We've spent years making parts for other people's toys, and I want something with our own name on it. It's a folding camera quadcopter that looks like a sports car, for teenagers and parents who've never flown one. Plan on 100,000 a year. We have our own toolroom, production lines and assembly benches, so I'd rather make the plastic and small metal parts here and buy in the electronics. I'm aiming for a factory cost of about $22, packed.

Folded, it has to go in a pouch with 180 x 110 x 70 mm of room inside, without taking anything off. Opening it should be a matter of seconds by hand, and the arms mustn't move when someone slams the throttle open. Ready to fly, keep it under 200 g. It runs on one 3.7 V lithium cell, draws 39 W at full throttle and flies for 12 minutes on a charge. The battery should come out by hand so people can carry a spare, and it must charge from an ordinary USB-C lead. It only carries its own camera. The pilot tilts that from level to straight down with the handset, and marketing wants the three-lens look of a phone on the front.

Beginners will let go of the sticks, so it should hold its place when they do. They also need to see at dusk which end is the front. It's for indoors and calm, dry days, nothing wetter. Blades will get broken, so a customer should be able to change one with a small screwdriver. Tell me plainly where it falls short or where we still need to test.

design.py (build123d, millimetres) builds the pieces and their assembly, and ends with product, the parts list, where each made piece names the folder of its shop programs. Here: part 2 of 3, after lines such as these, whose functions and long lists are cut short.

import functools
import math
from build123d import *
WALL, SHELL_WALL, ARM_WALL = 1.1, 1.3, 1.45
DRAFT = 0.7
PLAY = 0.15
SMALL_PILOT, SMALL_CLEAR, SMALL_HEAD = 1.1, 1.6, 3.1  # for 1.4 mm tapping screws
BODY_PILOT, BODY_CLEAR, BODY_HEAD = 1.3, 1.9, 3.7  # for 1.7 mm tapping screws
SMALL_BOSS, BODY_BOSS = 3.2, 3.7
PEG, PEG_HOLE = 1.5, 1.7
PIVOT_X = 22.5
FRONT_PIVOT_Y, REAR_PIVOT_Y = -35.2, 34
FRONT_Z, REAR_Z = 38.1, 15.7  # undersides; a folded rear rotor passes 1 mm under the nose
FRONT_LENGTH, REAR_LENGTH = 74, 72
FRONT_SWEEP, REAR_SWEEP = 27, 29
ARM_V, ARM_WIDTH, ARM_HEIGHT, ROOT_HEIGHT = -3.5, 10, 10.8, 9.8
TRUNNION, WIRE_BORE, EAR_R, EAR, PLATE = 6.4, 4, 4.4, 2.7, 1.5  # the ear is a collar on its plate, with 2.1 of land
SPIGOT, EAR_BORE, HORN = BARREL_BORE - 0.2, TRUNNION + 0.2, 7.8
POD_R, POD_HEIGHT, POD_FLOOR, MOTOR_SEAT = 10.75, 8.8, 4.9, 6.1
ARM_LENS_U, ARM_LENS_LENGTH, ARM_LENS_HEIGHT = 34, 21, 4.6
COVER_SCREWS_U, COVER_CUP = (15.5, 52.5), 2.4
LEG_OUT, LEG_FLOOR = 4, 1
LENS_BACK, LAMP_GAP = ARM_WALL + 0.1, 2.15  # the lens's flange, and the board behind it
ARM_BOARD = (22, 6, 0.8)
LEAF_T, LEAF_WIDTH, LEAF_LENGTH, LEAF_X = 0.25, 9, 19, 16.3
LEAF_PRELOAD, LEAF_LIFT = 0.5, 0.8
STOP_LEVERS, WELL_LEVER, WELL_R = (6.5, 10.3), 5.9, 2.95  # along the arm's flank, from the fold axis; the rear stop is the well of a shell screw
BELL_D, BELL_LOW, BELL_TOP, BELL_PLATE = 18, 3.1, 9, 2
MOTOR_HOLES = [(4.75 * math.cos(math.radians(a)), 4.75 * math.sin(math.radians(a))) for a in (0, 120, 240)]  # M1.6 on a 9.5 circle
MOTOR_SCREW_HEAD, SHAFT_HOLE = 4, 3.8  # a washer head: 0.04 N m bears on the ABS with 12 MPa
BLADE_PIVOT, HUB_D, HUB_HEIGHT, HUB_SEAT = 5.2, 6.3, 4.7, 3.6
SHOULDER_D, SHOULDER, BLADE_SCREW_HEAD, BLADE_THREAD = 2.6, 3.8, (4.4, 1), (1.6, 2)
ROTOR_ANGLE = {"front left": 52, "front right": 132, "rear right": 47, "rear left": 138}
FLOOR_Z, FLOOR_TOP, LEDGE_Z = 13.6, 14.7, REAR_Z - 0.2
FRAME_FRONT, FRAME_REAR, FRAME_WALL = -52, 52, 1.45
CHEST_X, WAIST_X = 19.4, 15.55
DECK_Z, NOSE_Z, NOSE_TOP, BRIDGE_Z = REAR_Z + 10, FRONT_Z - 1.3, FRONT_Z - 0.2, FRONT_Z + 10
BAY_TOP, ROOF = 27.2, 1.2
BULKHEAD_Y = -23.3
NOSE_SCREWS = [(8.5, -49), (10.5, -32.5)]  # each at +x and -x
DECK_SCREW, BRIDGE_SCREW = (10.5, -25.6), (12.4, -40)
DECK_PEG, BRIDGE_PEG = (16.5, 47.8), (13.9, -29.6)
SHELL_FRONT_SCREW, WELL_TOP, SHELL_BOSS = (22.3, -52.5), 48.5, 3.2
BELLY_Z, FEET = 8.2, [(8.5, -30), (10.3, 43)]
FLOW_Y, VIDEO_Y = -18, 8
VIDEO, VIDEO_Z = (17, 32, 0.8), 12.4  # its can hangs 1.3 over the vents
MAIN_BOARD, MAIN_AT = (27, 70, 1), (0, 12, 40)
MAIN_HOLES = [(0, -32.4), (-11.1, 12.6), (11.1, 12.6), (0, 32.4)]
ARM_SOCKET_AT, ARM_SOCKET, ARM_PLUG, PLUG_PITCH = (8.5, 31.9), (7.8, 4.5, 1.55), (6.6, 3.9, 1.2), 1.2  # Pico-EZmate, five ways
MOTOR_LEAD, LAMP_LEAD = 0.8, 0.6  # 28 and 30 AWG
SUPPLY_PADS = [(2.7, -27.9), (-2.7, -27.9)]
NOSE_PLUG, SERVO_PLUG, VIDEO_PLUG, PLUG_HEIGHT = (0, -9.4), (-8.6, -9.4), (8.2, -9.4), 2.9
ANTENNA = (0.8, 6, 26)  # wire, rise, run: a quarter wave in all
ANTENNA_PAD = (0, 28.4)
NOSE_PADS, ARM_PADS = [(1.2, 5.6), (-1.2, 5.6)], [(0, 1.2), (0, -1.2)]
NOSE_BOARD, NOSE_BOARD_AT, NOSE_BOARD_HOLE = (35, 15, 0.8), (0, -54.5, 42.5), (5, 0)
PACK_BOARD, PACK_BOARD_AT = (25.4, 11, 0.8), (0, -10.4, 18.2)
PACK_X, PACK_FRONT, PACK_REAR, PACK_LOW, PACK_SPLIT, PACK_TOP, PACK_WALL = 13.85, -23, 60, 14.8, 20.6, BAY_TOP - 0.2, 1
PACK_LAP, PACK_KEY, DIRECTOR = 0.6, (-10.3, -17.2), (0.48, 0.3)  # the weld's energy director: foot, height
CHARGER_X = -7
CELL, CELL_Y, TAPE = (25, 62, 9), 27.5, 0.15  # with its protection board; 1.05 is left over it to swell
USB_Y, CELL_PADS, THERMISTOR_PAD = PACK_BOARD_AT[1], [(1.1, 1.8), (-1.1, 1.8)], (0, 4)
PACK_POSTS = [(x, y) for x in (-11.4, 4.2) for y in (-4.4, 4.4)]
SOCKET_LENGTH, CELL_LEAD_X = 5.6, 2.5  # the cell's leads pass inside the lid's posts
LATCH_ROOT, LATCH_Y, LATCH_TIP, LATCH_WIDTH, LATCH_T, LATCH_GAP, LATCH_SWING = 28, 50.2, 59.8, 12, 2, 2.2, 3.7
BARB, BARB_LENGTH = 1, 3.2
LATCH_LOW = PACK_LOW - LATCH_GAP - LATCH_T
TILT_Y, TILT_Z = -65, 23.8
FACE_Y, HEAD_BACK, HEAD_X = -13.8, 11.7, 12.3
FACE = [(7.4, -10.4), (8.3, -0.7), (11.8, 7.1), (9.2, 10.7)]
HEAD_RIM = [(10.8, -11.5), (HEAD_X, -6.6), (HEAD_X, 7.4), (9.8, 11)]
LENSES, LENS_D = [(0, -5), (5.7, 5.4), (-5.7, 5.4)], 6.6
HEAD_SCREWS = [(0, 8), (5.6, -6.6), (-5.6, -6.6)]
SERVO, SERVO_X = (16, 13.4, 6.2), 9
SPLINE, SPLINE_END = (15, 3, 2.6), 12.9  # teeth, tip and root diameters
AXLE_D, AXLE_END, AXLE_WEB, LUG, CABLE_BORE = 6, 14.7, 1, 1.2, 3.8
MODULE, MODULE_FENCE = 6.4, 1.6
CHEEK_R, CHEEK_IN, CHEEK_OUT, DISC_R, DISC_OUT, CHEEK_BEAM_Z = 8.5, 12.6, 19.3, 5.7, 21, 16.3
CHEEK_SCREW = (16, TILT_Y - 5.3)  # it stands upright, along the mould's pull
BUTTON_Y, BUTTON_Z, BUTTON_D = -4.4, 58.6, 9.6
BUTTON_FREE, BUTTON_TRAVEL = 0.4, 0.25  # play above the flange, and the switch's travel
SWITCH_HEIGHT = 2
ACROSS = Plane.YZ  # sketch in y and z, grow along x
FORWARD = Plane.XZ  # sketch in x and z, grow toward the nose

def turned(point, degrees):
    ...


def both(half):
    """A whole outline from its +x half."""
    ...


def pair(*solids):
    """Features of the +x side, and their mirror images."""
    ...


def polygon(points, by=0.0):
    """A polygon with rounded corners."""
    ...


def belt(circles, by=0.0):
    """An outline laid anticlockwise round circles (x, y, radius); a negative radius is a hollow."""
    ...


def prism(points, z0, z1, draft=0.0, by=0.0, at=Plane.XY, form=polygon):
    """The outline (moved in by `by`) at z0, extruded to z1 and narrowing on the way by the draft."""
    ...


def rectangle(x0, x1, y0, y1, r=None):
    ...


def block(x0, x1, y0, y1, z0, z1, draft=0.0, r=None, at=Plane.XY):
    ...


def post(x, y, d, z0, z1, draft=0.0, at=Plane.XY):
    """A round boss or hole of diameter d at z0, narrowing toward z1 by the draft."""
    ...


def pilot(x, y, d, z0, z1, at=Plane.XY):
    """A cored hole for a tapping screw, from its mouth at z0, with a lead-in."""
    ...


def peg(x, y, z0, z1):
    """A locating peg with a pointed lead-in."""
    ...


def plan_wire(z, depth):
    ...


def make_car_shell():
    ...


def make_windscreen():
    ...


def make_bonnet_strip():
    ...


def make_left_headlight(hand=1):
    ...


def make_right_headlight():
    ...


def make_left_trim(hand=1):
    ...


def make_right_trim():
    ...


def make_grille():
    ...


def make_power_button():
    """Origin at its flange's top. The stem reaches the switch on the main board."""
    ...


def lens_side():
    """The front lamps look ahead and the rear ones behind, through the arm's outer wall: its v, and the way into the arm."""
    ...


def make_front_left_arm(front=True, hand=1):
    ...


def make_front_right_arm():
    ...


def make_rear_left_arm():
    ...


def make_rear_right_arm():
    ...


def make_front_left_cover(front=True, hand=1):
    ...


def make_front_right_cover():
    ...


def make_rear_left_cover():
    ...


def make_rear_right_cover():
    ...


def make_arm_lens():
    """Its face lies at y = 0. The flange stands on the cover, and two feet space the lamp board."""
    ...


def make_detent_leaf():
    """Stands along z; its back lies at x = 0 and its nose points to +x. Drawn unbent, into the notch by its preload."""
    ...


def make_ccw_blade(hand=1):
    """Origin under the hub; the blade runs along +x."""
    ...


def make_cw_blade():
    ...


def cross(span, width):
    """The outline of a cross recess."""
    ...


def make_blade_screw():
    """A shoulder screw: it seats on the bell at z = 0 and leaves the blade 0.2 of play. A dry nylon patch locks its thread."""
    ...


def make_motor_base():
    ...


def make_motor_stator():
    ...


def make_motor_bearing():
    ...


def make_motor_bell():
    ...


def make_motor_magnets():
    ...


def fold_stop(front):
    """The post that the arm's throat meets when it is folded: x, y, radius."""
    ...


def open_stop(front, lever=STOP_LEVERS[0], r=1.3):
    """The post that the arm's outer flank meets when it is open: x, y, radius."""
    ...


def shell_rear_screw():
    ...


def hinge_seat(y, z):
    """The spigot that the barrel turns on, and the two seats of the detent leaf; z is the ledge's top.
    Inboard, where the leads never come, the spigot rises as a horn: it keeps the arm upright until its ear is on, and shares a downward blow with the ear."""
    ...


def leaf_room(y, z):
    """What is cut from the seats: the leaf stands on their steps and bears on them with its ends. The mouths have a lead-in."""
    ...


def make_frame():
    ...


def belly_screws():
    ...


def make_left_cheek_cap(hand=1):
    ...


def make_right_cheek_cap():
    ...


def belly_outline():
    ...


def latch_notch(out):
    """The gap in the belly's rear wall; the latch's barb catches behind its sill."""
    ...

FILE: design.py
def make_belly_cover():
    """A tray for the video module and the downward camera, with four feet."""
    with BuildPart() as belly:
        add(prism(belly_outline(), FLOOR_Z, BELLY_Z, 8))
        add(prism(belly_outline(), FLOOR_Z, BELLY_Z + WALL, 8, WALL), mode=Mode.SUBTRACT)
        for x, y in both(FEET):
            foot = rectangle(x - 2.4, x + 2.4, y - 4.4, y + 4.4, 2.1)
            add(prism(foot, BELLY_Z + 0.3, 0, 2))
            add(prism(foot, BELLY_Z + WALL, 1.3, 2, WALL), mode=Mode.SUBTRACT)
        for x, y in belly_screws():
            add(post(x, y, SMALL_HEAD + 2, BELLY_Z + 0.5, BELLY_Z + 2.5, 2))
            add([post(x, y, SMALL_HEAD, BELLY_Z, BELLY_Z + 1.4, 2), post(x, y, SMALL_CLEAR, BELLY_Z, BELLY_Z + 3)], mode=Mode.SUBTRACT)
        # Fence round the downward camera, its window, the vents, and the latch's notch
        add(block(-4.9, 4.9, FLOW_Y - 4.9, FLOW_Y + 4.9, BELLY_Z + 0.5, BELLY_Z + WALL + 1.4).cut(block(-3.65, 3.65, FLOW_Y - 3.65, FLOW_Y + 3.65, BELLY_Z + WALL, FLOOR_Z)))
        with BuildSketch(Plane.XY.offset(BELLY_Z)):
            with Locations((0, FLOW_Y)):
                Circle(2.3)
            with Locations((0, VIDEO_Y)):
                with GridLocations(2.6, 0, 5, 1):
                    SlotOverall(VIDEO[1] - 3, 1.4, rotation=90)
            with Locations(*both([(11.8, VIDEO_Y)])):
                SlotOverall(VIDEO[1] - 8, 1.4, rotation=90)
        extrude(amount=WALL, mode=Mode.SUBTRACT)
        # The video module's board lies on four stepped ribs, between stops; air passes under it and out by the outer slots
        x, y, floor = VIDEO[0] / 2, VIDEO[1] / 2, BELLY_Z + 0.5
        for way, stop in ((1, (x - 3.4, x - 0.4)), (-1, (x - 1.2, x + 1.4))):  # the front stops stand beside its sockets
            at = VIDEO_Y + way * (y - 2)
            add(pair(block(x - 0.85, x + 0.5, at - 0.65, at + 0.65, floor, VIDEO_Z, 0.55), block(x + 0.1, x + 1.4, at - 1, at + 1, floor, VIDEO_Z + VIDEO[2], 0.55)))
            add(pair(block(*stop, *sorted(VIDEO_Y + way * (y + d) for d in (0.1, 1.4)), floor, VIDEO_Z + VIDEO[2], 0.55)))
        add(block(-LATCH_WIDTH / 2, LATCH_WIDTH / 2, LATCH_Y + PLAY, FRAME_REAR - 1, floor, LATCH_LOW))
        add(latch_notch(2), mode=Mode.SUBTRACT)
    return belly.part


def board_posts():
    return [(MAIN_AT[0] + x, MAIN_AT[1] + y) for x, y in MAIN_HOLES]


def ear_bore(y, z):
    """The bore of a +x ear whose plate lies at z, with its lead-in."""
    return post(PIVOT_X, y, EAR_BORE, z, z + EAR).fuse(post(PIVOT_X, y, EAR_BORE + 0.6, z, z + 0.4, 45))


def make_battery_deck():
    """Roof of the battery bay, upper bearing of the rear arms, and carrier of the main board."""
    stop, inner, top = fold_stop(False)[:2], WAIST_X - FRAME_WALL, BAY_TOP + ROOF
    wing = [(14.5, 19.2), (23.3, 24, 1), (PIVOT_X + EAR_R + 0.3, 30, 3), (PIVOT_X + EAR_R + 0.3, 40.6, 3), (18.4, 48.8, 2), (14.5, 50)]
    with BuildPart() as deck:
        add(prism(both([(13.9, DECK_SCREW[1] - 2.4, 1), (13.9, -7.2), (WAIST_X - 0.3, -7.2), (WAIST_X - 0.3, 50.4)]), BAY_TOP, top))
        add(pair(block(inner, WAIST_X - 0.3, -7.2, 50.4, DECK_Z, BAY_TOP), prism(wing, DECK_Z, DECK_Z + PLATE), post(PIVOT_X, REAR_PIVOT_Y, 2 * EAR_R + 0.4, DECK_Z + 1, DECK_Z + EAR)))
        add([post(x, y, SMALL_BOSS + 0.2, MAIN_AT[2], top - 0.2, -DRAFT) for x, y in board_posts()])
        add([pilot(x, y, SMALL_PILOT, MAIN_AT[2], MAIN_AT[2] - 4.6) for x, y in board_posts()], mode=Mode.SUBTRACT)
        with BuildSketch(Plane.XY.offset(DECK_Z)):
            for (x, y), d in ((stop, SMALL_CLEAR), (shell_rear_screw(), BODY_CLEAR), (DECK_SCREW, BODY_CLEAR), (DECK_PEG, PEG + 0.1)):
                with Locations((x, y), (-x, y)):
                    Circle(d / 2)
            with Locations((0, 8), (0, 30)):  # the cell's heat leaves by these
                RectangleRounded(17, 19, 3)
        extrude(amount=top - DECK_Z, mode=Mode.SUBTRACT)
        add(pair(ear_bore(REAR_PIVOT_Y, DECK_Z)), mode=Mode.SUBTRACT)
        add(post(0, BUTTON_Y + 2.8, 2.4, MAIN_AT[2], top - 0.2, -DRAFT))  # backs the board at the switch
        # A tongue holds the battery plug down in its notch
        add(block(-4, 4, BULKHEAD_Y - 1.25, BULKHEAD_Y - 0.05, BAY_TOP, PACK_BOARD_AT[2] + 5.4, 0.55))
    return deck.part


def make_nose_deck():
    """Underside of the nose and lower bearing of the front arms."""
    rear = [(14.2, -28.4, 2), (14.2, -8.4), (15.2, -8.4), (15.4, -10.2), (19.2, -21.6), (22.4, -22.6, 2), (28.2, -31, 4), (28.2, -48.2), (20, -48.2), (20, -60)]
    with BuildPart() as deck:
        extrude(Face(plan_wire(NOSE_TOP, SHELL_WALL + PLAY)), NOSE_TOP - NOSE_Z, dir=(0, 0, -1))
        add(block(-30, 30, -47, 60, NOSE_Z - 1, NOSE_TOP + 1), mode=Mode.SUBTRACT)
        add(prism(both(rear), NOSE_Z, NOSE_TOP))
        add(pair(block(14.2, 15.45, -46.5, -8.6, NOSE_TOP - 0.3, BRIDGE_Z, 0.55), *hinge_seat(FRONT_PIVOT_Y, NOSE_TOP)))
        # The stops, each tied to the side wall; the open one meets the arm at its far end. A cross wall braces the bridge's bosses.
        (x, y, r), near, top = fold_stop(True), open_stop(True), NOSE_TOP + 2.4
        add(pair(post(x, y, 2 * r, NOSE_TOP, top), block(15, x, y - 0.6, y + 1.4, NOSE_TOP, top)))
        add(pair(prism([(*near[:2], near[2] - PLAY), (15.6, -45.9, 0.9), (20.3, -48.6, 1.3), open_stop(True, STOP_LEVERS[1])], NOSE_TOP, top, form=belt)))
        add(block(-BRIDGE_SCREW[0], BRIDGE_SCREW[0], BRIDGE_SCREW[1] - 0.6, BRIDGE_SCREW[1] + 0.6, NOSE_TOP - 0.3, NOSE_TOP + 7, 0.55))
        add(pair(*leaf_room(FRONT_PIVOT_Y, NOSE_TOP)), mode=Mode.SUBTRACT)
        lamp = (NOSE_BOARD_HOLE[0], NOSE_BOARD_AT[1] + NOSE_BOARD_HOLE[1])
        add(pair(post(*BRIDGE_SCREW, BODY_BOSS + 0.4, BRIDGE_Z, NOSE_TOP - 0.3, -0.55), post(*lamp, SMALL_BOSS, NOSE_BOARD_AT[2], NOSE_TOP - 0.3, -1)))
        add(pair(pilot(*BRIDGE_SCREW, BODY_PILOT, BRIDGE_Z, FRONT_Z), pilot(*lamp, SMALL_PILOT, NOSE_BOARD_AT[2], NOSE_TOP)), mode=Mode.SUBTRACT)
        # Pegs take the bridge's shear; wells carry the shell's screws up to its short bosses
        add(pair(post(*BRIDGE_PEG, 2.4, BRIDGE_Z, NOSE_TOP - 0.3, -0.55), peg(*BRIDGE_PEG, BRIDGE_Z, BRIDGE_Z + PLATE), post(*SHELL_FRONT_SCREW, 2 * WELL_R, NOSE_TOP - 0.3, WELL_TOP, 0.55)))
        add(pair(post(*SHELL_FRONT_SCREW, BODY_HEAD, NOSE_Z, WELL_TOP - WALL, 0.55)), mode=Mode.SUBTRACT)
        add(pair(*(post(x, y, BODY_CLEAR, NOSE_Z, WELL_TOP) for x, y in (*NOSE_SCREWS, SHELL_FRONT_SCREW))), mode=Mode.SUBTRACT)
    return deck.part


def make_hinge_bridge():
    """Upper bearing of the front arms."""
    y = FRONT_PIVOT_Y
    with BuildPart() as bridge:
        add(prism([(-PIVOT_X, y, EAR_R), (-14.6, y - 5.6, 3), (14.6, y - 5.6, 3), (PIVOT_X, y, EAR_R), (15.6, y + 5.6, 2.6), (-15.6, y + 5.6, 2.6)], BRIDGE_Z, BRIDGE_Z + PLATE, form=belt))
        add(pair(post(PIVOT_X, y, 2 * EAR_R - 0.06, BRIDGE_Z + 1, BRIDGE_Z + EAR)))
        with BuildSketch(Plane.XY.offset(BRIDGE_Z)):
            for (x, at), d in ((BRIDGE_PEG, PEG + 0.1), (BRIDGE_SCREW, BODY_CLEAR)):
                with Locations((x, at), (-x, at)):
                    Circle(d / 2)
            with Locations((0, y)):
                RectangleRounded(17, 8, 2)
        extrude(amount=PLATE, mode=Mode.SUBTRACT)
        add(pair(ear_bore(y, BRIDGE_Z)), mode=Mode.SUBTRACT)
    return bridge.part


# Camera head: origin on the tilt axis

def head_notch(out=15):
    """The tilt axle's bore on the left, and the leads' way on the right. Both are split, so that the leads are laid in with their plugs on."""
    return [post(0, 0, AXLE_D + 0.1, SERVO_X, out, at=ACROSS), post(0, 0, CABLE_BORE, -SERVO_X, -out, at=ACROSS)]


def half_trunnion(way):
    """The half of the right-hand pivot that lies ahead of (-1) or behind (1) the seam."""
    return post(0, 0, AXLE_D, WALL - HEAD_X + 0.3, -CHEEK_IN - WALL - 0.3, at=ACROSS).intersect(block(-20, 0, *sorted((0, way * AXLE_D)), -AXLE_D, AXLE_D))[0]


def head_front_body(depth=0.0):
    face = -FACE_Y - depth * 1.5
    jowl = [(a[0] + (b[0] - a[0]) * full, a[1] + (b[1] - a[1]) * high) for a, b, (full, high) in zip(HEAD_RIM, FACE, ((0.33, 0.35), (0.33, 0.5), (0.5, 0.5), (0.5, 0.5)))]
    return Solid.make_loft([FORWARD * polygon([(*p, 1.5) for p in both(outline)], depth).translate((0, 0, z)) for outline, z in ((HEAD_RIM, 0), (jowl, face / 2), (FACE, face))])


def head_back_body(depth=0.0):
    side = [(-2, -11.8), (HEAD_BACK, -11.3, 9.4), (HEAD_BACK, 10.8, 9), (-2, 11.3)]
    return prism([(*p, 1.5) for p in both(HEAD_RIM)], 0, -HEAD_BACK - 1, 1, depth, FORWARD).intersect(prism(side, -15, 15, by=depth, at=ACROSS))[0]


def make_camera_front():
    face = -FACE_Y
    with BuildPart() as front:
        add([head_front_body(), half_trunnion(-1)])
        add(head_front_body(WALL), mode=Mode.SUBTRACT)
        # The raised outline and its Y round the three lenses
        with BuildSketch(FORWARD.offset(face)):
            add(Face(polygon([(*p, 1.5) for p in both(FACE)], 0.15)))
            add(Face(polygon([(*p, 1.5) for p in both(FACE)], 0.95)), mode=Mode.SUBTRACT)
            add(Face(polygon(both([(0, 0.9), (7.7, -1.4), (7.9, -0.6), (0.4, 1.7), (0.4, 10)]))))
        extrude(amount=0.4)
        for x, z in LENSES:
            add([post(x, z, LENS_D + 0.15, face - 0.6, face + 1, at=FORWARD), post(x, z, 4.5, face - 3, face, at=FORWARD)], mode=Mode.SUBTRACT)
        # A square fence sets the camera module level, within 0.4 degrees
        seat, half, low = face - 1.5 * WALL, MODULE / 2 + 0.02, LENSES[0][1]
        pocket = rectangle(-half, half, low - half, low + half)
        fence = block(-half - 1.1, half + 1.1, low - half - 1.8, -0.4, seat - MODULE_FENCE, seat + 0.3, at=FORWARD).intersect(head_front_body(WALL / 2))[0]
        add(fence.cut(prism(pocket, seat + 1, seat - MODULE_FENCE, at=FORWARD), prism(pocket, seat - MODULE_FENCE + 0.4, seat - MODULE_FENCE - 0.1, -40, 0.02, FORWARD)))
        for x, z in HEAD_SCREWS:
            add(post(x, z, SMALL_BOSS, 0, face - 1.2, -0.55, FORWARD).intersect(head_front_body(WALL / 2)))
            add(pilot(x, z, SMALL_PILOT, 0, 4.6, FORWARD), mode=Mode.SUBTRACT)
        add(block(-1.1, 1.1, HEAD_SCREWS[0][1] + 1, 12, 0, face - 1.2, -0.55, at=FORWARD).intersect(head_front_body(WALL / 2)))
        add(block(1, 6, -0.55, 0.55, 3.15, face - 1.2, -0.55, at=FORWARD))  # bears on the servo
        add(head_notch(), mode=Mode.SUBTRACT)
    return front.part


def make_camera_back():
    half = SERVO[2] / 2 + 0.05
    with BuildPart() as back:
        add([head_back_body(), half_trunnion(1)])
        add(head_back_body(WALL), mode=Mode.SUBTRACT)
        # Ribs hold the servo, and sleeves sink the screws
        low = SERVO_X - SERVO[0] - 0.05
        ribs = [block(low - 1, SERVO_X - 1, *sorted((way * half, way * (half + 1))), -5, -HEAD_BACK, -0.55, at=FORWARD) for way in (1, -1)]
        ribs += [block(low - 1, low, -half - 0.5, half + 0.5, -5, -HEAD_BACK, -0.55, at=FORWARD), *(post(x, z, SMALL_HEAD + 1.9, 0, -HEAD_BACK, -0.55, FORWARD) for x, z in HEAD_SCREWS)]
        add([r.intersect(head_back_body(WALL / 2))[0] for r in ribs])
        for x, z in HEAD_SCREWS:
            add([post(x, z, SMALL_HEAD, -1.2, -HEAD_BACK - 1, -0.55, FORWARD), post(x, z, SMALL_CLEAR, 0, -2, at=FORWARD)], mode=Mode.SUBTRACT)
        add(head_notch(), mode=Mode.SUBTRACT)
    return back.part


def make_camera_lens():
    """A domed window in a bezel ring, hollow behind."""
    with BuildPart() as lens:
        with BuildSketch(Plane.XZ):
            with BuildLine():
                Line((0, 1.6), (0, 0.38))
                TangentArc((0, 0.38), (2.4, 0), tangent=(1, 0))
                Polyline((2.4, 0), (LENS_D / 2, 0), (LENS_D / 2, 1.25), (2.8, 1.25), (2.2, 1.1))
                TangentArc((0, 1.6), (2.2, 1.1), tangent=(1, 0))
            make_face()
        revolve(axis=Axis.Z)
    return lens.part


def spline_outline():
    teeth, tip, root = SPLINE
    return [turned(((tip, root)[k % 2] / 2, 0), 180 * k / teeth) for k in range(2 * teeth)]


def make_tilt_axle():
    """The servo's horn, and the head's left-hand pivot. A screw draws it onto the spline, and the cheek's screw clamps its forked lug, so it has no play."""
    (x, y), start, web = (CHEEK_SCREW[0], CHEEK_SCREW[1] - TILT_Y), SERVO_X + 0.5, SPLINE_END + AXLE_WEB
    with BuildPart() as axle:
        add(post(0, 0, AXLE_D, start, AXLE_END, 0.55, ACROSS))
        add(block(web, x + 1.9, y - 1.8, -1.6, -LUG, 0))
        add(block(x - 0.8, x + 3, y - SMALL_CLEAR / 2, y + SMALL_CLEAR / 2, -2, 1), mode=Mode.SUBTRACT)
        add([prism(spline_outline(), start, SPLINE_END, at=ACROSS), post(0, 0, SPLINE[1] + 0.6, start, start + 0.6, 45, ACROSS)], mode=Mode.SUBTRACT)
        add([post(0, 0, SMALL_CLEAR, start, web, at=ACROSS), post(0, 0, SMALL_HEAD, web, AXLE_END, at=ACROSS)], mode=Mode.SUBTRACT)
    return axle.part


def make_servo_case():
    with BuildPart() as case:
        add(block(SERVO_X - SERVO[0], SERVO_X, -SERVO[2] / 2, SERVO[1] - SERVO[2] / 2, -SERVO[2] / 2, SERVO[2] / 2))
        add(post(0, 0, 3.9, SERVO_X - 2, SERVO_X, at=ACROSS), mode=Mode.SUBTRACT)
    return case.part


def make_servo_output():
    with BuildPart() as output:
        add([post(0, 0, 3.8, SERVO_X - 2, SERVO_X + 0.3, at=ACROSS), prism(spline_outline(), SERVO_X, SPLINE_END, at=ACROSS)])
        add(post(0, 0, SMALL_PILOT, SERVO_X, SPLINE_END, at=ACROSS), mode=Mode.SUBTRACT)
    return output.part


def make_camera_module():
    """Looks along +z; its shoulder is at z = 0."""
    with BuildPart() as module:
        add([block(*(-MODULE / 2, MODULE / 2) * 2, -2.8, 0), post(0, 0, 4.4, 0, 0.9)])
    return module.part


def make_flow_camera():
    with BuildPart() as module:
        add([block(-3.6, 3.6, -3.6, 3.6, 0, 2.8), post(0, 0, 4.4, -0.9, 0)])
    return module.part


def make_video_module():
    """Its can and its sockets hang under the board, whose underside is at z = 0."""
    x, y = VIDEO[0] / 2, VIDEO[1] / 2
    with BuildPart() as module:
        add([block(-x, x, -y, y, 0, VIDEO[2]), block(-7, 7, -9, 13, -1.8, 0), block(-7, 7, -y, 4 - y, -2.4, 0)])
    return module.part


# Battery

def pack_outline():
    """One front corner is notched, so that it goes in one way up."""
    x, y = PACK_KEY
    return [(x, PACK_FRONT, 1.3), (PACK_X, PACK_FRONT, 1.8), (PACK_X, PACK_REAR, 1.8), (-PACK_X, PACK_REAR, 1.8), (-PACK_X, y, 1.4), (x, y, 0.4)]


def pack_windows(out):
    """The openings for the socket and the USB-C port, so far beyond the wall. The port is reached with the pack pulled out."""
    top = PACK_BOARD_AT[2] + PACK_BOARD[2]
    return [block(-4.7, 4.7, PACK_FRONT - out, PACK_FRONT + 1.3, top - 0.1, top + 3.9), block(USB_Y - 4.7, USB_Y + 4.7, top - 0.1, top + 3.5, PACK_X - 1.3, PACK_X + out, r=0.4, at=ACROSS)]


def latch_gap(out=PACK_X + 1):
    """The room between the latch and the pack's floor, which a slide forms from the left."""
    far = -LATCH_WIDTH / 2 - 0.5
    return prism(rectangle(LATCH_ROOT, PACK_REAR + 3, PACK_LOW - LATCH_GAP + 0.06, PACK_LOW - 0.11, 0.6), far, out, -0.52, at=ACROSS)


def as_moulded(tray):
    """The tray before the weld: a ridge, the energy director, stands on a lower tongue. It melts and fills the lap, until the lid's skirt meets the tray."""
    (foot, height), middle, top = DIRECTOR, 0.75 * PACK_WALL, PACK_SPLIT + PACK_LAP
    flank, melt = math.degrees(math.atan((foot / 2 - 0.03) / height)), (foot + 0.06) * height / PACK_WALL
    ridge = prism(pack_outline(), top - melt, top - melt + height, flank, middle - foot / 2).cut(prism(pack_outline(), top - melt, top - melt + height, -flank, middle + foot / 2))
    melted = prism(pack_outline(), top - melt, top + 1).cut(prism(pack_outline(), top - melt, top + 1, by=PACK_WALL + 0.2))
    return tray.cut(melted).fuse(ridge.cut(*pack_windows(1)))


def pack_half(side):
    """The tray (-1) or the lid (1), as welded."""
    far = PACK_TOP if side > 0 else PACK_LOW
    board_top = PACK_BOARD_AT[2] + PACK_BOARD[2]
    with BuildPart() as half:
        add(prism(pack_outline(), PACK_SPLIT, far, 1))
        add(prism(pack_outline(), PACK_SPLIT, far - side * PACK_WALL, 1, PACK_WALL), mode=Mode.SUBTRACT)
        # The halves lap, and are welded there by ultrasound; the lap's gap takes the flash
        if side > 0:
            add(prism(pack_outline(), PACK_SPLIT, PACK_SPLIT + PACK_LAP, by=PACK_WALL / 2 - 0.05), mode=Mode.SUBTRACT)
        else:
            add(prism(pack_outline(), PACK_SPLIT, PACK_SPLIT + PACK_LAP, by=PACK_WALL / 2).cut(prism(pack_outline(), PACK_SPLIT, PACK_TOP, by=PACK_WALL)))
        # Grip ribs on the sides, a bulkhead before the cell, and the posts of the board; the lid's stay clear of it, out of the weld's way
        add(pair(*(block(PACK_X - 0.6, PACK_X + 0.7, y - 0.55, y + 0.55, PACK_SPLIT + side * 0.7, far - side * 0.5, 1).fuse(block(PACK_X - 0.3, PACK_X + 0.7, y - 0.55, y + 0.55, PACK_SPLIT, PACK_SPLIT + side * 0.7))
                   for y in (PACK_REAR - 5, PACK_REAR - 2.6))))
        wall = CELL_Y - CELL[1] / 2 - 0.05
        add(pair(block(4.5, 10, wall - 1.05, wall, far - side * 0.5, far - side * 4.2, 0.55)))
        for x, y in PACK_POSTS:
            add(post(x, USB_Y + y, 1.8, board_top + PLAY if side > 0 else PACK_BOARD_AT[2], far - side * 0.5, -DRAFT))
            if side > 0 and x < 0:
                add(block(0.8 - PACK_X, x, USB_Y + y - 0.9, USB_Y + y + 0.9, PACK_SPLIT + PACK_LAP + 0.3, far - 0.5, -DRAFT))  # a web to the wall
        add(pack_windows(1), mode=Mode.SUBTRACT)
        with BuildSketch(Plane.XY.offset(far)):  # vents for the charger's 0.4 W; its lamp shows through them
            with Locations((CHARGER_X, USB_Y)):
                with GridLocations(2.4, 0, 3, 1):
                    SlotOverall(6, 1.2, rotation=90)
        extrude(amount=-side * PACK_WALL, mode=Mode.SUBTRACT)
        if side < 0:
            # The socket lies on two ribs, which step up behind it
            tail = PACK_FRONT + 0.1 + SOCKET_LENGTH + 0.05
            add(pair(block(3.5, 4.5, PACK_FRONT + 0.6, tail + 0.5, board_top, PACK_LOW + 0.5, -0.55), block(3.5, 4.5, tail, tail + 1.1, board_top + 3, PACK_LOW + 0.5, -0.55)))
            # The latch hangs from the floor. Its barb is a ramp toward the front and square behind; the thumb lies on its ribbed end
            root, half_width = LATCH_ROOT - LATCH_T, LATCH_WIDTH / 2
            barb = [(LATCH_Y - BARB_LENGTH, LATCH_LOW), (LATCH_Y - 0.6, LATCH_LOW - BARB), (LATCH_Y, LATCH_LOW - BARB), (LATCH_Y, LATCH_LOW)]
            add(prism(both([(half_width, root), (half_width, LATCH_TIP, 2.5)]), PACK_LOW, LATCH_LOW, 0.55))
            add([prism(barb, -4, 4, at=ACROSS), *(block(-4, 4, y - 0.5, y + 0.5, LATCH_LOW, LATCH_LOW - 0.5) for y in (LATCH_TIP - 5.5, LATCH_TIP - 3.5, LATCH_TIP - 1.5))])
            add([latch_gap(), prism([(root - 0.1, LATCH_LOW + 0.7), (root - 0.1, LATCH_LOW - 0.1), (root + 0.7, LATCH_LOW - 0.1)], -10, 10, at=ACROSS)], mode=Mode.SUBTRACT)
        else:
            # The finger lies on ribs opposite the thumb, and pulls against the last one
            add([block(-10, 10, y - 0.55, y + 0.55, far - 0.3, far + high, 2) for y, high in ((PACK_REAR - 5, 0.5), (PACK_REAR - 3, 0.5), (PACK_REAR - 0.9, 1.3))])
    return half.part


def make_battery_tray():
    return pack_half(-1)


def make_battery_lid():
    return pack_half(1)


def make_cell():
    with BuildPart() as cell:
        with BuildSketch(FORWARD.offset(-CELL[1] / 2)):
            RectangleRounded(CELL[0], CELL[2], 2)
        extrude(amount=CELL[1])
    return cell.part


def make_battery_socket():
    """Two slots for the plug's blades, and a flange behind the case's wall; origin under its mouth."""
    with BuildPart() as socket:
        add([block(-4.5, 4.5, 0, SOCKET_LENGTH, 0, 3.7), block(-5.6, 5.6, 1.1, 2.1, 0, 3.7)])
        add(pair(block(2.2, 3, 0, 4.6, 0.5, 3.2)), mode=Mode.SUBTRACT)
    return socket.part


def make_battery_plug():
    """Its waist sits in the bulkhead's notch; origin on the bulkhead's rear face."""
    with BuildPart() as plug:
        add([block(-5, 5, -1.4, 0, -0.3, 4.6), block(-6.2, 6.2, -4, -1.4, -0.3, 4.6)])
        add(pair(block(2.25, 2.95, 0, 4.6, 0.6, 3.1)))
    return plug.part


# Bare boards, and the bought switch

def bare_board(size, holes=(), corner=1):
    with BuildPart() as board:
        with BuildSketch():
            RectangleRounded(*size[:2], corner)
            for (x, y), d in holes:
                with Locations((x, y)):
                    Circle(d / 2, mode=Mode.SUBTRACT)
        extrude(amount=size[2])
    return board.part


def make_main_board():
    return bare_board(MAIN_BOARD, [*((p, SMALL_CLEAR) for p in MAIN_HOLES), *((p, 1.7) for p in SUPPLY_PADS), (ANTENNA_PAD, 1)])


def make_nose_board():
    return bare_board(NOSE_BOARD, [(p, SMALL_CLEAR) for p in both([NOSE_BOARD_HOLE])])


def make_green_lamp_board():
    return bare_board(ARM_BOARD, [(p, LAMP_LEAD) for p in ARM_PADS], corner=0.5)


def make_red_lamp_board():
    return bare_board(ARM_BOARD, [(p, LAMP_LEAD) for p in ARM_PADS], corner=0.5)


def make_charge_board():
    return bare_board(PACK_BOARD, [(p, 0.9) for p in (*CELL_PADS, THERMISTOR_PAD)])


def make_switch_body():
    with BuildPart() as body:
        add(block(-2.55, 2.55, -2.55, 2.55, 0, 1.2))
        add(post(0, 0, 2.1, 0.4, 1.2), mode=Mode.SUBTRACT)
    return body.part


def make_switch_plunger():
    with BuildPart() as plunger:
        add(post(0, 0, 2, 0.4 + BUTTON_TRAVEL, SWITCH_HEIGHT))
    return plunger.part


def make_antenna():
    """A bent wire. Its foot is soldered through the main board, and its far end stands free."""
    (wire, rise, run), foot = ANTENNA, -MAIN_BOARD[2] - 0.6
    with BuildPart() as antenna:
        with BuildLine(ACROSS) as path:
            FilletPolyline([(0, foot), (0, rise), (-run, rise)], radius=3 * wire)
        with BuildSketch(Plane.XY.offset(foot)):
            Circle(wire / 2)
        sweep(path=path.wire())
    return antenna.part


def arm_contacts(thick):
    """The socket's five blades, which the plug's terminals grip."""
    (_, l, h), (_, plug_l, plug_h) = ARM_SOCKET, ARM_PLUG
    return [block(PLUG_PITCH * k - thick / 2, PLUG_PITCH * k + thick / 2, l / 2 - plug_l + 0.4, l / 2 - plug_l + 2, h - plug_h, h - 0.3) for k in range(-2, 3)]


def make_arm_socket():
    """Open on top and toward +y, where the leads leave; the plug is pressed down into it and goes in one way only."""
    (w, l, h), (plug_w, plug_l, plug_h) = ARM_SOCKET, ARM_PLUG
    with BuildPart() as socket:
        add(block(-w / 2, w / 2, -l / 2, l / 2, 0, h))
        add(block(-plug_w / 2, plug_w / 2, l / 2 - plug_l, l / 2, h - plug_h, h), mode=Mode.SUBTRACT)
        add(arm_contacts(0.3))
    return socket.part


def make_arm_plug():
    (_, l, h), (plug_w, plug_l, plug_h) = ARM_SOCKET, ARM_PLUG
    with BuildPart() as plug:
        add(block(-plug_w / 2, plug_w / 2, l / 2 - plug_l, l / 2, h - plug_h, h))
        add(arm_contacts(0.27), mode=Mode.SUBTRACT)
    return plug.part


def pan_screw(d, length, head, height, point):
    """A pan head screw with a cross recess; origin under the head."""
    with BuildPart() as screw:
        with BuildSketch(Plane.XZ):
            Polygon((0, -length), (0.15 if point > 0.5 else 0.6, -length), (d / 2, point - length), (d / 2, 0), (head / 2, 0), (head / 2, 0.58 * height), (0.35 * head, height), (0, height), align=None)
        revolve(axis=Axis.Z)
        add(prism(cross(0.55 * head, 0.4), height, 0.45 * height), mode=Mode.SUBTRACT)
    return screw.part


def make_small_screw():
    return pan_screw(1.4, 5, 2.7, 1.16, 1.12)


def make_short_screw():
    return pan_screw(1.4, 4, 2.7, 1.16, 1.12)


def make_cheek_screw():
    return pan_screw(1.4, 6, 2.7, 1.16, 1.12)


def make_body_screw():
    return pan_screw(1.7, 6, 3.2, 1.41, 1.36)


def make_shell_screw():
    return pan_screw(1.7, 7, 3.2, 1.41, 1.36)


def make_motor_screw():
    return pan_screw(1.6, 3, MOTOR_SCREW_HEAD, 1.1, 0.19)


def make_leg_screw():
    return pan_screw(1.6, 4, MOTOR_SCREW_HEAD, 1.1, 0.19)


# Places

UP, DOWN = (0, 0, 0), (180, 0, 0)
CORNERS = {"front left": (True, 1), "front right": (True, -1), "rear left": (False, 1), "rear right": (False, -1)}  # front?, side


def hand_of(corner):
    """+1 for the arms that are drawn as they are, -1 for their mirror images. The +1 rotors turn clockwise."""
    front, side = CORNERS[corner]
    return side if front else -side


def arm_angle(corner):
    front, side = CORNERS[corner]
    angle = -FRONT_SWEEP if front else REAR_SWEEP
    return angle if side > 0 else 180 - angle


def arm_length(corner):
    return FRONT_LENGTH if CORNERS[corner][0] else REAR_LENGTH


def on_arm(corner, u=0.0, v=0.0, z=0.0, turn=UP):
    front, side = CORNERS[corner]
    pivot = (side * PIVOT_X, FRONT_PIVOT_Y, FRONT_Z) if front else (side * PIVOT_X, REAR_PIVOT_Y, REAR_Z)
    return Location(pivot, (0, 0, arm_angle(corner))) * Location((u, hand_of(corner) * v, z), turn)


def on_motor(corner, z=0.0):
    return on_arm(corner, arm_length(corner), ARM_V, MOTOR_SEAT + z)


def on_bell(corner):
    return Location(on_motor(corner).position, (0, 0, ROTOR_ANGLE[corner]))


def on_blade(corner, k, z=0.0):
    return on_bell(corner) * Rot(0, 0, 180 * k) * Pos(BLADE_PIVOT, 0, BELL_TOP + z)


def on_lens(corner):
    wall_v, inward = lens_side()
    return on_arm(corner, ARM_LENS_U, wall_v, 0, (0, 0, 0 if hand_of(corner) * inward > 0 else 180))


def on_leaf(corner):
    front, side = CORNERS[corner]
    return Location((side * LEAF_X, FRONT_PIVOT_Y if front else REAR_PIVOT_Y, (NOSE_TOP if front else LEDGE_Z) + LEAF_LIFT), (0, 0, 90 - 90 * side))


def on_socket(corner):
    front, side = CORNERS[corner]
    return Location((side * ARM_SOCKET_AT[0], MAIN_AT[1] + ARM_SOCKET_AT[1] * (-1 if front else 1), BOARD_TOP), (0, 0, 180 * front))


def xyz(place):
    return [round(v, 3) for v in (place.position if isinstance(place, Location) else place)]


HEAD = Location((0, TILT_Y, TILT_Z))

LAMP_BOARD = Location((0, LENS_BACK + LAMP_GAP + ARM_BOARD[2], WALL + ARM_BOARD[1] / 2), (90, 0, 0))
BOARD_TOP = MAIN_AT[2] + MAIN_BOARD[2]
PACK_BOARD_TOP = PACK_BOARD_AT[2] + PACK_BOARD[2]
CLOCKWISE, ANTICLOCKWISE = ["front left", "rear right"], ["front right", "rear left"]


# Cables

def lead(d, finish, *stretches):
    """A cable along straight runs with round bends. Each stretch is a body and its corners."""
    path = [(body, Vector(p.position if isinstance(p, Location) else p)) for body, points in stretches for p in points]
    ways = [(b[1] - a[1]).normalized() for a, b in zip(path, path[1:])]
    points = [(*path[0], ways[0])]
    for (body, corner), a, b in zip(path[1:], ways, ways[1:]):
        leg = max(3.15 * d * math.tan(math.acos(min(1, a.dot(b))) / 2), 0.3)
        points += [(body, corner - a * leg, a), (body, corner + b * leg, b)]
    points.append((*path[-1], ways[-1]))
    return {"d": d, "finish": f"{finish} rubber", "through": [[body, xyz(p), xyz(way)] for body, p, way in points]}


def on_board(point, z=0.0, side=1):
    return Vector(side * point[0], MAIN_AT[1] + point[1], MAIN_AT[2] + z)


def arm_leads(c):
    """Three motor leads and two lamp leads: along the channel, up the hollow pivot and to the arm's plug, whose outer ways are the lamp's.
    Their crimped ends are threaded and clicked into the plug on the bench; the plug then passes the ear edgeways."""
    (front, side), length = CORNERS[c], arm_length(c)
    wall_v, inward = lens_side()
    lane, leads = ARM_V + 2.75 * inward, []
    for k, (colour, z) in enumerate((("red", 3.3), ("yellow", 4.4), ("black", 5.5), ("white", 6.4), ("blue", 7))):
        if k < 3:
            v = ARM_V + 1.1 * (k - 1)
            start = [(length - 5, v, MOTOR_SEAT + 2.4), (length - 7.4, v, MOTOR_SEAT + 0.5), (length - 12.8, v, MOTOR_SEAT + 0.5), (length - 16.4, lane, z)]
        else:
            pad = LAMP_BOARD * Pos(*ARM_PADS[k - 3])
            start = [(ARM_LENS_U, wall_v + inward * pad.position.Y, pad.position.Z), (ARM_LENS_U, lane - 0.85 * inward, pad.position.Z), (ARM_LENS_U - 12, lane - 0.3 * inward, z)]
        bore = turned((1.1, 0), 72 * k)
        run = [*start, (12.6, lane, z), (7, -2.3, z), (*bore, z)]
        top = on_arm(c, *bore, ROOT_HEIGHT + EAR + 1.8 + 0.2 * k).position
        end = (on_socket(c) * Pos(PLUG_PITCH * (-1, 0, 1, 2, -2)[k], ARM_SOCKET[1] / 2, ARM_SOCKET[2] - ARM_PLUG[2] / 2)).position
        turn = end.Y + (-2.7 if front else 2.7)
        way = [(end.X, top.Y + 1, top.Z), (end.X, turn, top.Z)] if front else [(side * 12.5, top.Y, top.Z), (end.X, 41, top.Z + 1), (end.X, turn, top.Z + 1)]
        inside = [top, *way, (end.X, turn, end.Z), end]
        leads.append(lead(MOTOR_LEAD if k < 3 else LAMP_LEAD, colour, (f"{c} arm", [on_arm(c, *p) for p in run]), ("frame", inside)))
    return leads


def cables():
    plug_z, belly_z, high, riser = MAIN_BOARD[2] + PLUG_HEIGHT, VIDEO_Z - 1.2, 49.5, -25.6
    blade_z, video_y, cell_y = PACK_BOARD_TOP + 1.8, VIDEO_Y - VIDEO[1] / 2, CELL_Y - CELL[1] / 2
    head = lambda *p: HEAD * Pos(*p)
    down_to = lambda point: [on_board(point, high - MAIN_AT[2]), on_board(point, plug_z)]
    leads = [wire for c in CORNERS for wire in arm_leads(c)]
    for (x, y), (cell_x, pad_y), nose, colour in zip(SUPPLY_PADS, CELL_PADS, NOSE_PADS, ("red", "black")):
        leads.append(lead(1.5, colour, ("frame", [(x, BULKHEAD_Y - 4, blade_z), (x, -33, blade_z), (x, -33, 32), on_board((x, y), 32 - MAIN_AT[2]), on_board((x, y))])))
        pad = Vector(PACK_BOARD_AT) + Vector(cell_x, pad_y, PACK_BOARD[2])
        leads.append(lead(0.9, colour, ("battery", [(pad.X, cell_y, pad.Z + 3.4), pad + Vector(0, 0, 3.4), pad])))
        leads.append(lead(1.5, colour, ("battery", [(math.copysign(CELL_LEAD_X, x), end, blade_z + 0.6) for end in (cell_y, PACK_FRONT + 0.1 + SOCKET_LENGTH)])))
        pad = Vector(NOSE_BOARD_AT) + Vector(*nose, NOSE_BOARD[2])
        leads.append(lead(0.5, colour, ("frame", [pad, pad + Vector(0, 0, 2.8), (pad.X, -25, pad.Z + 2.8), (2.2 * pad.X, -17, high), (2.2 * pad.X, -1, high), *down_to((pad.X / 2.4, NOSE_PLUG[1]))])))
    pad = Vector(PACK_BOARD_AT) + Vector(*THERMISTOR_PAD, PACK_BOARD[2])
    leads.append(lead(0.6, "white", ("battery", [(pad.X, cell_y, pad.Z + 2.4), pad + Vector(0, 0, 2.4), pad])))
    return [
        *leads,
        # Servo, three cores; and the front camera's bundle. Both lie in the head's split trunnion and the open right-hand cheek before these are closed.
        lead(1, "brown", ("camera", [head(SERVO_X - SERVO[0], 0.5, 0.5), head(-9, 0.5, 0.5)]),
             ("frame", [head(-17.1, 0.5, 0.5), (-15.8, -55, 24.3), (-15.6, -45, 24.3), (-4.6, -38, 34.4), (-4.6, riser, 34.4), (-4.6, riser, high), *down_to(SERVO_PLUG)])),
        lead(1, "grey", ("camera", [head(-MODULE / 2, -9.8, -3.2), head(-7.6, -8.2, -1.6), head(-7.6, -0.55, -0.55)]),
             ("frame", [head(-17.2, -0.55, -0.55), (-15.8, -55, 22.6), (-15.6, -46, 22.4), (-5.8, -36, 19.5), (-5.8, -34, belly_z), (-5.8, video_y, belly_z)])),
        # Downward camera; and the video module's supply and serial line, two pairs
        lead(0.6, "grey", ("frame", [(0, FLOW_Y + 3.6, belly_z + 0.2), (0, video_y, belly_z + 0.2)])),
        *(lead(0.9, colour, ("frame", [(5.5 + k, video_y, belly_z), (5.5 + k, -35, belly_z), (5 + k, -35, 34.4), (3.6 + k, riser, 34.4), (3.6 + k, riser, high),
                                       *down_to((VIDEO_PLUG[0] - 1 + 2 * k, VIDEO_PLUG[1]))])) for k, colour in enumerate(("red", "white"))),
    ]


if __name__ == "__main__":
    small, short, body_screw, shell_screw, motor_screw = make_small_screw(), make_short_screw(), make_body_screw(), make_shell_screw(), make_motor_screw()
    base, stator, bearing, bell, magnets = make_motor_base(), make_motor_stator(), make_motor_bearing(), make_motor_bell(), make_motor_magnets()
    cw, ccw, blade_screw, leaf, lens = make_cw_blade(), make_ccw_blade(), make_blade_screw(), make_detent_leaf(), make_camera_lens()
    arm_lens, green, red, leg_screw = make_arm_lens(), make_green_lamp_board(), make_red_lamp_board(), make_leg_screw()
    arm_socket, arm_plug, cheek_screw = make_arm_socket(), make_arm_plug(), make_cheek_screw()
    assembly = Compound(children=[
        Location() * make_frame(),  # Frame-1
        Location() * make_car_shell(),  # Car shell-1
        Location() * make_windscreen(),  # Windscreen-1
        Location() * make_bonnet_strip(),  # Bonnet strip-1
        Location() * make_left_headlight(),  # Left headlight-1
        Location() * make_right_headlight(),  # Right headlight-1
        Location() * make_grille(),  # Grille-1
        Location() * make_left_trim(),  # Left trim-1
        Location() * make_right_trim(),  # Right trim-1
        Location((0, BUTTON_Y, BUTTON_Z)) * make_power_button(),  # Power button-1
        Location() * make_battery_deck(),  # Battery deck-1
        Location() * make_nose_deck(),  # Nose deck-1
        Location() * make_hinge_bridge(),  # Hinge bridge-1
        Location() * make_belly_cover(),  # Belly cover-1
        Location() * make_left_cheek_cap(),  # Left cheek cap-1
        Location() * make_right_cheek_cap(),  # Right cheek cap-1
        *[on_leaf(c) * leaf for c in CORNERS],  # Detent leaf
        on_arm("front left") * make_front_left_arm(),  # Front left arm-1
        on_arm("front right") * make_front_right_arm(),  # Front right arm-1
        on_arm("rear left") * make_rear_left_arm(),  # Rear left arm-1
        on_arm("rear right") * make_rear_right_arm(),  # Rear right arm-1
        on_arm("front left") * make_front_left_cover(),  # Front left cover-1
        on_arm("front right") * make_front_right_cover(),  # Front right cover-1
        on_arm("rear left") * make_rear_left_cover(),  # Rear left cover-1
        on_arm("rear right") * make_rear_right_cover(),  # Rear right cover-1
        *[on_lens(c) * arm_lens for c in ("front left", "front right")],  # Green lens
        *[on_lens(c) * arm_lens for c in ("rear left", "rear right")],  # Red lens
        *[on_lens(c) * LAMP_BOARD * green for c in ("front left", "front right")],  # Green lamp board
        *[on_lens(c) * LAMP_BOARD * red for c in ("rear left", "rear right")],  # Red lamp board
        *[on_arm(c, u, ARM_V, COVER_CUP - WALL, DOWN) * small for c in CORNERS for u in COVER_SCREWS_U],  # Cover screw
        *[on_motor(c) * base for c in CORNERS],  # Motor base
        *[on_motor(c) * stator for c in CORNERS],  # Motor stator
        *[on_motor(c, z) * bearing for c in CORNERS for z in (0.4, 4.6)],  # Motor bearing
        *[on_bell(c) * bell for c in CORNERS],  # Motor bell
        *[on_bell(c) * magnets for c in CORNERS],  # Motor magnets
        *[on_arm(c, arm_length(c) + x, ARM_V + y, POD_FLOOR, DOWN) * motor_screw for c, (front, _) in CORNERS.items() for x, y in MOTOR_HOLES[:1 if front else 3]],  # Motor screw
        *[on_arm(c, FRONT_LENGTH + x, ARM_V + y, POD_FLOOR - LEG_FLOOR, DOWN) * leg_screw for c in ("front left", "front right") for x, y in MOTOR_HOLES[1:]],  # Leg screw
        *[on_blade(c, k) * cw for c in CLOCKWISE for k in (0, 1)],  # CW blade
        *[on_blade(c, k) * ccw for c in ANTICLOCKWISE for k in (0, 1)],  # CCW blade
        *[on_blade(c, k) * blade_screw for c in CORNERS for k in (0, 1)],  # Blade screw
        HEAD * make_camera_front(),  # Camera front-1
        HEAD * make_camera_back(),  # Camera back-1
        *[HEAD * Location((x, FACE_Y + 0.6, z), (90, 0, 0)) * lens for x, z in LENSES],  # Camera lens
        HEAD * Location((0, FACE_Y + 1.5 * WALL, LENSES[0][1]), (90, 0, 0)) * make_camera_module(),  # Camera module-1
        HEAD * make_servo_case(),  # Servo case-1
        HEAD * make_servo_output(),  # Servo output-1
        HEAD * make_tilt_axle(),  # Tilt axle-1
        HEAD * Location((SPLINE_END + AXLE_WEB, 0, 0), (0, 90, 0)) * short,  # Horn screw-1
        *[HEAD * Location((x, 1.2, z), (-90, 0, 0)) * small for x, z in HEAD_SCREWS],  # Camera screw
        *[Location((x, y, TILT_Z + 1.2)) * cheek_screw for x, y in both([CHEEK_SCREW])],  # Cheek screw
        *[Location((x, y, BAY_TOP + ROOF)) * body_screw for x, y in both([DECK_SCREW])],  # Deck screw
        *[Location((x, y, DECK_Z + PLATE)) * small for x, y in both([fold_stop(False)[:2]])],  # Rear hinge screw
        *[Location((x, y, NOSE_TOP)) * body_screw for x, y in both(NOSE_SCREWS)],  # Nose screw
        *[Location((x, y, BRIDGE_Z + PLATE)) * body_screw for x, y in both([BRIDGE_SCREW])],  # Bridge screw
        *[Location((x, y, WELL_TOP - WALL), DOWN) * body_screw for x, y in both([SHELL_FRONT_SCREW])],  # Front shell screw
        *[Location((x, y, DECK_Z - 1.3), DOWN) * shell_screw for x, y in both([shell_rear_screw()])],  # Rear shell screw
        *[Location((x, y, BELLY_Z + 1.4), DOWN) * short for x, y in belly_screws()],  # Belly screw
        Location(MAIN_AT) * make_main_board(),  # Main board-1
        Location((0, BUTTON_Y, BOARD_TOP)) * make_switch_body(),  # Switch body-1
        Location((0, BUTTON_Y, BOARD_TOP)) * make_switch_plunger(),  # Switch plunger-1
        Location(MAIN_AT) * Pos(*ANTENNA_PAD, MAIN_BOARD[2]) * make_antenna(),  # Antenna-1
        *[on_socket(c) * arm_socket for c in CORNERS],  # Arm socket
        *[on_socket(c) * arm_plug for c in CORNERS],  # Arm plug
        *[Location((x, y, BOARD_TOP)) * small for x, y in board_posts()],  # Board screw
        Location(NOSE_BOARD_AT) * make_nose_board(),  # Nose board-1
        *[Location(NOSE_BOARD_AT) * Pos(x, y, NOSE_BOARD[2]) * short for x, y in both([NOSE_BOARD_HOLE])],  # Nose board screw
        Location((0, VIDEO_Y, VIDEO_Z)) * make_video_module(),  # Video module-1
        Location((0, FLOW_Y, BELLY_Z + WALL)) * make_flow_camera(),  # Flow camera-1
        Location((0, BULKHEAD_Y, PACK_BOARD_TOP)) * make_battery_plug(),  # Battery plug-1
        Location() * make_battery_tray(),  # Battery tray-1
        Location() * make_battery_lid(),  # Battery lid-1
        Location((0, CELL_Y, PACK_LOW + PACK_WALL + TAPE + CELL[2] / 2)) * make_cell(),  # Cell-1
        Location(PACK_BOARD_AT) * make_charge_board(),  # Charge board-1
        Location((0, PACK_FRONT + 0.1, PACK_BOARD_TOP)) * make_battery_socket(),  # Battery socket-1
    ])

    def copies(name, *numbers):
        return [f"{name}-{k}" for k in numbers]

    def made(material, finish, folder, **more):
        return {"folder": folder, "material": material, "finish": finish, **more}

    def put(names, way=None, travel=30):
        return {"put": names, **({"from": way, "travel": travel} if way else {})}

    ABOVE, BELOW, AHEAD, BEHIND = [0, 0, 1], [0, 0, -1], [0, -1, 0], [0, 1, 0]
    BLACK, MOTOR = "#232325 plastic", "brushless outrunner motor 1503, 3500 rpm/V, 0.22 ohm, 3.7 V 9 W"
    TILT_SERVO = "nano servo 1.7 g, 3.7 V, coreless motor with 250:1 gearbox and potentiometer"
    SWITCH = "tactile switch 5.1 x 5.1 x 2, 1.6 N, 12 V 50 mA"
    pieces = {
        "Frame": made("ABS", BLACK, "frame"),
        "Car shell": made("ABS", "#2e2f31 paint", "car_shell"),
        "Windscreen": made("PC", "#45474b plastic", "windscreen"),
        "Bonnet strip": made("PC", "#38c8ff plastic", "bonnet_strip"),
        "Left headlight": made("PC", "#1ea8ff plastic", "left_headlight"),
        "Right headlight": made("PC", "#1ea8ff plastic", "right_headlight"),
        "Grille": made("ABS", "#dcdcde plastic", "grille"),
        "Left trim": made("ABS", "#dcdcde plastic", "left_trim"),
        "Right trim": made("ABS", "#dcdcde plastic", "right_trim"),
        "Power button": made("ABS", BLACK, "power_button"),
        "Battery deck": made("ABS", BLACK, "battery_deck"),
        "Nose deck": made("ABS", BLACK, "nose_deck"),
        "Hinge bridge": made("acetal (POM)", BLACK, "hinge_bridge"),
        "Belly cover": made("ABS", BLACK, "belly_cover"),
        "Left cheek cap": made("ABS", BLACK, "left_cheek_cap"),
        "Right cheek cap": made("ABS", BLACK, "right_cheek_cap"),
        "Detent leaf": made("stainless spring steel 301", "stainless steel", "detent_leaf", flexible=True),
        **{f"{c.capitalize()} {part}": made("ABS", "#2b2b2d plastic", f"{c} {part}".replace(" ", "_")) for c in CORNERS for part in ("arm", "cover")},
        "Green lens": made("PC", "#22e84a plastic", "arm_lens"),
        "Red lens": made("PC", "#f5303a plastic", "arm_lens"),
        "CW blade": made("PA6", "#58595b plastic", "cw_blade"),
        "CCW blade": made("PA6", "#58595b plastic", "ccw_blade"),
        "Blade screw": made("cold-heading steel C10C", "nickel", "blade_screw", threads=[{"male": True, "d": 1.6, "pitch": 0.35, "from": [0, 0, 0], "to": [0, 0, -BLADE_THREAD[1]]}]),
        "Camera front": made("ABS", BLACK, "camera_front"),
        "Camera back": made("ABS", BLACK, "camera_back"),
        "Camera lens": made("acrylic", "#16302a plastic", "camera_lens"),
        "Tilt axle": made("acetal (POM)", BLACK, "tilt_axle"),
        "Battery tray": made("ABS", BLACK, "battery_tray"),
        "Battery lid": made("ABS", BLACK, "battery_lid"),
        **{name: made("FR4", "green", name.lower().replace(" ", "_")) for name in ("Main board", "Nose board", "Green lamp board", "Red lamp board", "Charge board")},
        "Motor base": {"bought": MOTOR, "material": "aluminium", "finish": "black", "grams": 0.7,
                       "threads": [{"male": False, "d": 1.6, "pitch": 0.35, "from": [x, y, 0], "to": [x, y, 2]} for x, y in MOTOR_HOLES]},
        "Motor stator": {"bought": MOTOR, "material": "copper", "finish": "copper", "grams": 2.7},
        "Motor bearing": {"bought": MOTOR, "material": "steel", "finish": "stainless steel", "grams": 0.13},
        "Motor bell": {"bought": MOTOR, "material": "aluminium", "finish": "polished aluminium", "grams": 2.2,
                       "threads": [{"male": False, "d": 1.6, "pitch": 0.35, "from": [x, 0, BELL_TOP], "to": [x, 0, BELL_TOP - BELL_PLATE]} for x in (-BLADE_PIVOT, BLADE_PIVOT)]},
        "Motor magnets": {"bought": MOTOR, "material": "steel", "finish": "nickel", "grams": 0.85},
        "Servo case": {"bought": TILT_SERVO, "material": "ABS", "finish": "dark blue plastic", "grams": 1.6},
        "Servo output": {"bought": TILT_SERVO, "material": "acetal (POM)", "finish": "white plastic", "grams": 0.1},
        "Camera module": {"bought": "720p camera module with lead, 3.3 V 0.2 W", "material": "ABS", "finish": "#10201a plastic", "grams": 0.4},
        "Flow camera": {"bought": "optical flow camera module with lead, 3.3 V 0.1 W", "material": "ABS", "finish": "black plastic", "grams": 0.4},
        "Video module": {"bought": "Wi-Fi video module with two camera inputs and printed antenna, 3.7 V 0.8 W", "material": "FR4", "finish": "dark blue plastic", "grams": 2.4},
        "Switch body": {"bought": SWITCH, "material": "PA6", "finish": "stainless steel", "grams": 0.08},
        "Switch plunger": {"bought": SWITCH, "material": "brass", "finish": "brass", "grams": 0.02},
        "Antenna": {"bought": "2.4 GHz quarter-wave wire antenna", "material": "copper", "finish": "silver", "grams": 0.12},
        "Arm socket": {"bought": "wire-to-board socket Pico-EZmate 78171, 5 poles, 2.5 A", "material": "PA6", "finish": "black plastic", "grams": 0.08},
        "Arm plug": {"bought": "wire-to-board plug Pico-EZmate 78172, 5 poles, 2.5 A", "material": "PA6", "finish": "white plastic", "grams": 0.06},
        "Cell": {"bought": "lithium polymer pouch cell 902560 with protection circuit and 10k thermistor, 3.7 V 1400 mAh, 15 C", "material": "aluminium", "finish": "aluminium", "grams": 28},
        "Battery socket": {"bought": "battery blade socket, 2 poles, 20 A", "material": "PA6", "finish": "black plastic", "grams": 0.5},
        "Battery plug": {"bought": "battery blade plug, 2 poles, 20 A, panel mount", "material": "PA6", "finish": "black plastic", "grams": 0.6},
        # A dry nylon patch locks these: a liquid locker would crack the ABS
        **{name: {"bought": f"washer head screw M1.6x{length} with nylon patch", "material": "steel", "finish": "zinc steel",
                  "threads": [{"male": True, "d": 1.6, "pitch": 0.35, "from": [0, 0, 0], "to": [0, 0, -length]}]} for name, length in (("Motor screw", 3), ("Leg screw", 4))},
        **{name: {"bought": "TAPPING 1.4x5"} for name in ("Cover screw", "Camera screw", "Rear hinge screw", "Board screw")},
        **{name: {"bought": "TAPPING 1.4x4"} for name in ("Belly screw", "Nose board screw", "Horn screw")},
        "Cheek screw": {"bought": "TAPPING 1.4x6"},
        **{name: {"bought": "TAPPING 1.7x6"} for name in ("Deck screw", "Nose screw", "Bridge screw", "Front shell screw")},
        "Rear shell screw": {"bought": "TAPPING 1.7x7"},
    }

    bodies, joints, stops, joins, bends, drives, arm_steps, blades = {"frame": ["Frame-1"]}, [], [], [], [], [], [], []
    # To fold: the front blades nest over their arm; the rear ones lie in line with theirs, the outer one swung aside to pass the front leg
    stowed, nested = {}, {}
    for c, (front, side) in CORNERS.items():
        stowed[f"{c} rotor"] = (hand_of(c) * (ROTOR_ANGLE[c] - arm_angle(c)) - 95 * front) % 360
        nested |= {f"{c} blade 1": 90, f"{c} blade 2": -90} if front else {f"{c} blade 1": -60}
